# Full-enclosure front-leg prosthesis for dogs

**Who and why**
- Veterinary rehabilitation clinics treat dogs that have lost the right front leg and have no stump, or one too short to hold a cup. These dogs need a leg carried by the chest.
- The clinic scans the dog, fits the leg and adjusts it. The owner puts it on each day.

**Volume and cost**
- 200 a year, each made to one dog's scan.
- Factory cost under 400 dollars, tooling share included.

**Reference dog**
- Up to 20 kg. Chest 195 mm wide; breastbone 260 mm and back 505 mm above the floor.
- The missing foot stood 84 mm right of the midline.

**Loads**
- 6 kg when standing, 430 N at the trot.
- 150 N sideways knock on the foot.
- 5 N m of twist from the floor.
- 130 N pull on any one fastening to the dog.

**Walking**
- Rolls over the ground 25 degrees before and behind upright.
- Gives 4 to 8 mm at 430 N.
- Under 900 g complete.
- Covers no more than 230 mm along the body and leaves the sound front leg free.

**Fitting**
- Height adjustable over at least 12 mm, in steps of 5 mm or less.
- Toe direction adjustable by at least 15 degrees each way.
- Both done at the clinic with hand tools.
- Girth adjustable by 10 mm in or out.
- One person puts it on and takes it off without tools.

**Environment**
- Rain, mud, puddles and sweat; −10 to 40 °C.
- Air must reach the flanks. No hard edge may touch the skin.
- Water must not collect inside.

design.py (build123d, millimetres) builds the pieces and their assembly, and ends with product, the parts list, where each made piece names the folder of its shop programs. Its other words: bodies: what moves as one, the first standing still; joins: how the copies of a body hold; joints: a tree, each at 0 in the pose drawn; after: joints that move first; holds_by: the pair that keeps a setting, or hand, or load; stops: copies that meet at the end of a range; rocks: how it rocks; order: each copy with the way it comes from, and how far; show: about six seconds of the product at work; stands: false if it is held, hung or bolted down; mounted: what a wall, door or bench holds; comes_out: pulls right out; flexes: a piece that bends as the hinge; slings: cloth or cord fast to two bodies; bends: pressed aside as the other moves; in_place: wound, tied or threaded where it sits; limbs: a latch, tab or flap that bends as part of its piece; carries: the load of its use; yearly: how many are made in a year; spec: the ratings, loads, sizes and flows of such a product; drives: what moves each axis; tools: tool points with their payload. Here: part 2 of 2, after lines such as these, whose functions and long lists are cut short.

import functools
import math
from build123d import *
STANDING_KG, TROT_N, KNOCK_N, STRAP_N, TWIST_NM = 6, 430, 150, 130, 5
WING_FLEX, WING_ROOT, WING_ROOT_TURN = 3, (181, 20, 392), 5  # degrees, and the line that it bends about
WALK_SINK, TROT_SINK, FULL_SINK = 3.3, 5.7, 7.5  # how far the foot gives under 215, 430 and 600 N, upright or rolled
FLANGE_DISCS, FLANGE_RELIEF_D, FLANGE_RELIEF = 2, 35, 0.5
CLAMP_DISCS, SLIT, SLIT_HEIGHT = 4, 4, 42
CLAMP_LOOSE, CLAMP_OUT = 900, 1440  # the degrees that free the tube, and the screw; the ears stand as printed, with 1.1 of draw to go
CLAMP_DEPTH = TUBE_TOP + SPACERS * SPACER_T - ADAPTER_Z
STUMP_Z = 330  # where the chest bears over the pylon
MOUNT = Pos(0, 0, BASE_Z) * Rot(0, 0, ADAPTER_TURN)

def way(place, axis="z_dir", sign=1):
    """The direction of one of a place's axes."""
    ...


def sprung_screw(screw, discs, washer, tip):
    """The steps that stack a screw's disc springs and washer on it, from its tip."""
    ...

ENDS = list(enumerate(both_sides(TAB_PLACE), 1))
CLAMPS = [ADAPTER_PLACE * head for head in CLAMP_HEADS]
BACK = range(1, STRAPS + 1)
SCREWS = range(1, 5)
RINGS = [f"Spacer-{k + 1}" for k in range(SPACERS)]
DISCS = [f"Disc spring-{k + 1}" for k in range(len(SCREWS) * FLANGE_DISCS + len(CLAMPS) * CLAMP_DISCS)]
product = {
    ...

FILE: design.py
    "order": [
        {"put": ["Socket-1"]},
        {"put": ["Backing plate-1"], "from": way(MOUNT, "y_dir"), "travel": 70},
        {"put": ["Chest pad-1"], "from": [0, 0, -1], "travel": 20},
        {"put": ["Cradle cushion-1"], "path": [[0, 0, 12], [0, 220, 0]]},
        *[{"put": [trim], "in_place": "opened"} for trim in ("Edge trim-1", "Rim trim-1")],
        {"put": ["Adapter-1"], "from": [0, 0, -1], "travel": 20},
        # Disc springs and washer are threaded on each screw, and go in with it
        *[step for k in SCREWS for step in (
            sprung_screw(f"Adapter screw-{k}", DISCS[(k - 1) * FLANGE_DISCS:k * FLANGE_DISCS], f"Adapter washer-{k}", [0, 0, 1]),
            {"put": [f"@Adapter screw-{k} set"], "from": [0, 0, -1], "travel": 80})],
        *[step for k, place in enumerate(CLAMPS, 1) for step in (
            {"put": [f"Clamp nut-{k}"], "from": way(place, "x_dir", -1), "travel": 20},
            sprung_screw(f"Clamp screw-{k}", DISCS[len(SCREWS) * FLANGE_DISCS:][(k - 1) * CLAMP_DISCS:k * CLAMP_DISCS], f"Clamp washer-{k}", way(place, sign=-1)),
            {"put": [f"@Clamp screw-{k} set"], "from": way(place), "travel": 30})],
        {"group": "leg", "steps": [
            {"put": ["Foot keel-1"]},
            {"put": ["Foot-1"], "from": [0, 0, -1], "travel": 50},  # it is moulded round the keel
            {"put": ["Pylon tube-1"], "from": [0, 0, 1], "travel": 45},
            {"put": ["Foot barrel nut-1"], "from": [1, 0, 0], "travel": 55},
            {"put": ["Foot screw-1"], "from": [-1, 0, 0], "travel": 20},  # both ends of the bolt are bedded in sealant
            *[{"put": [ring], "from": [0, 0, 1], "travel": 10} for ring in RINGS]]},
        # The clamp screws go in slack, and are drawn to their torque once the leg is on its stop and points forward
        {"put": ["@leg"], "from": [0, 0, -1], "travel": 60},
        *[step for k, place in ENDS for step in (
            {"group": f"anchor {k}", "steps": [{"put": [f"Strap loop-{k}"]}, {"put": [f"Strap tab-{k}"], "in_place": "threaded"}]},
            {"put": [f"@anchor {k}"], "from": way(place), "travel": 20},
            {"put": [f"Tab post-{k}"], "from": way(place, sign=-1), "travel": 15},
            {"put": [f"Tab screw-{k}"], "from": way(place), "travel": 15})],
        # A strap's seam is sewn round its left loop at the bench, before that anchor goes on the wing
        *[step for k in BACK for step in (
            {"group": f"strap {k}", "steps": [
                {"put": [f"Strap-{k}"]},
                *[{"put": [f"{tape} tape-{k}"], "from": [0, 1, 0], "travel": 30} for tape in ("Loop", "Hook")]]},
            {"put": [f"@strap {k}"], "in_place": "threaded"})],
    ],
    "show": [*[{"move": {"rock": rock, "foot spring": sink, "wing flex": WING_FLEX * sink / TROT_SINK}, "seconds": 0.6} for peak in (WALK_SINK, TROT_SINK) for rock, sink in ((-25, 0), (0, peak), (25, 0))],
             {"move": {"rock": 0}, "seconds": 0.5},
             {"move": {"clamp": CLAMP_LOOSE, "upper clamp": CLAMP_LOOSE}, "seconds": 0.5},
             {"move": {"fitting.slide": CLAMP_DEPTH / 2}, "seconds": 0.5},
             *[{"move": {"fitting.turn": toe}, "seconds": 0.4} for toe in (25, -25, 0)],
             {"move": {"fitting.slide": 0}, "seconds": 0.5},
             {"move": {"clamp": 0, "upper clamp": 0}, "seconds": 0.5}],
    "tools": [{"on": "Socket-1", "at": [0, 0, STUMP_Z], "payload_kg": STANDING_KG}],
    "carries": [{"on": ["Foot-1"], "newtons": TROT_N, "way": [0, 0, 1]}],
    "spec": {"grams": 710, "size": [None, None, 510],
             "loads": [{"on": "Strap-2", "newtons": STRAP_N, "way": [0, 0, 1]}, {"on": "Foot-1", "newtons": KNOCK_N, "way": [-1, 0, 0]},
                       {"joint": "fitting.turn", "newton_metres": TWIST_NM}]},
}
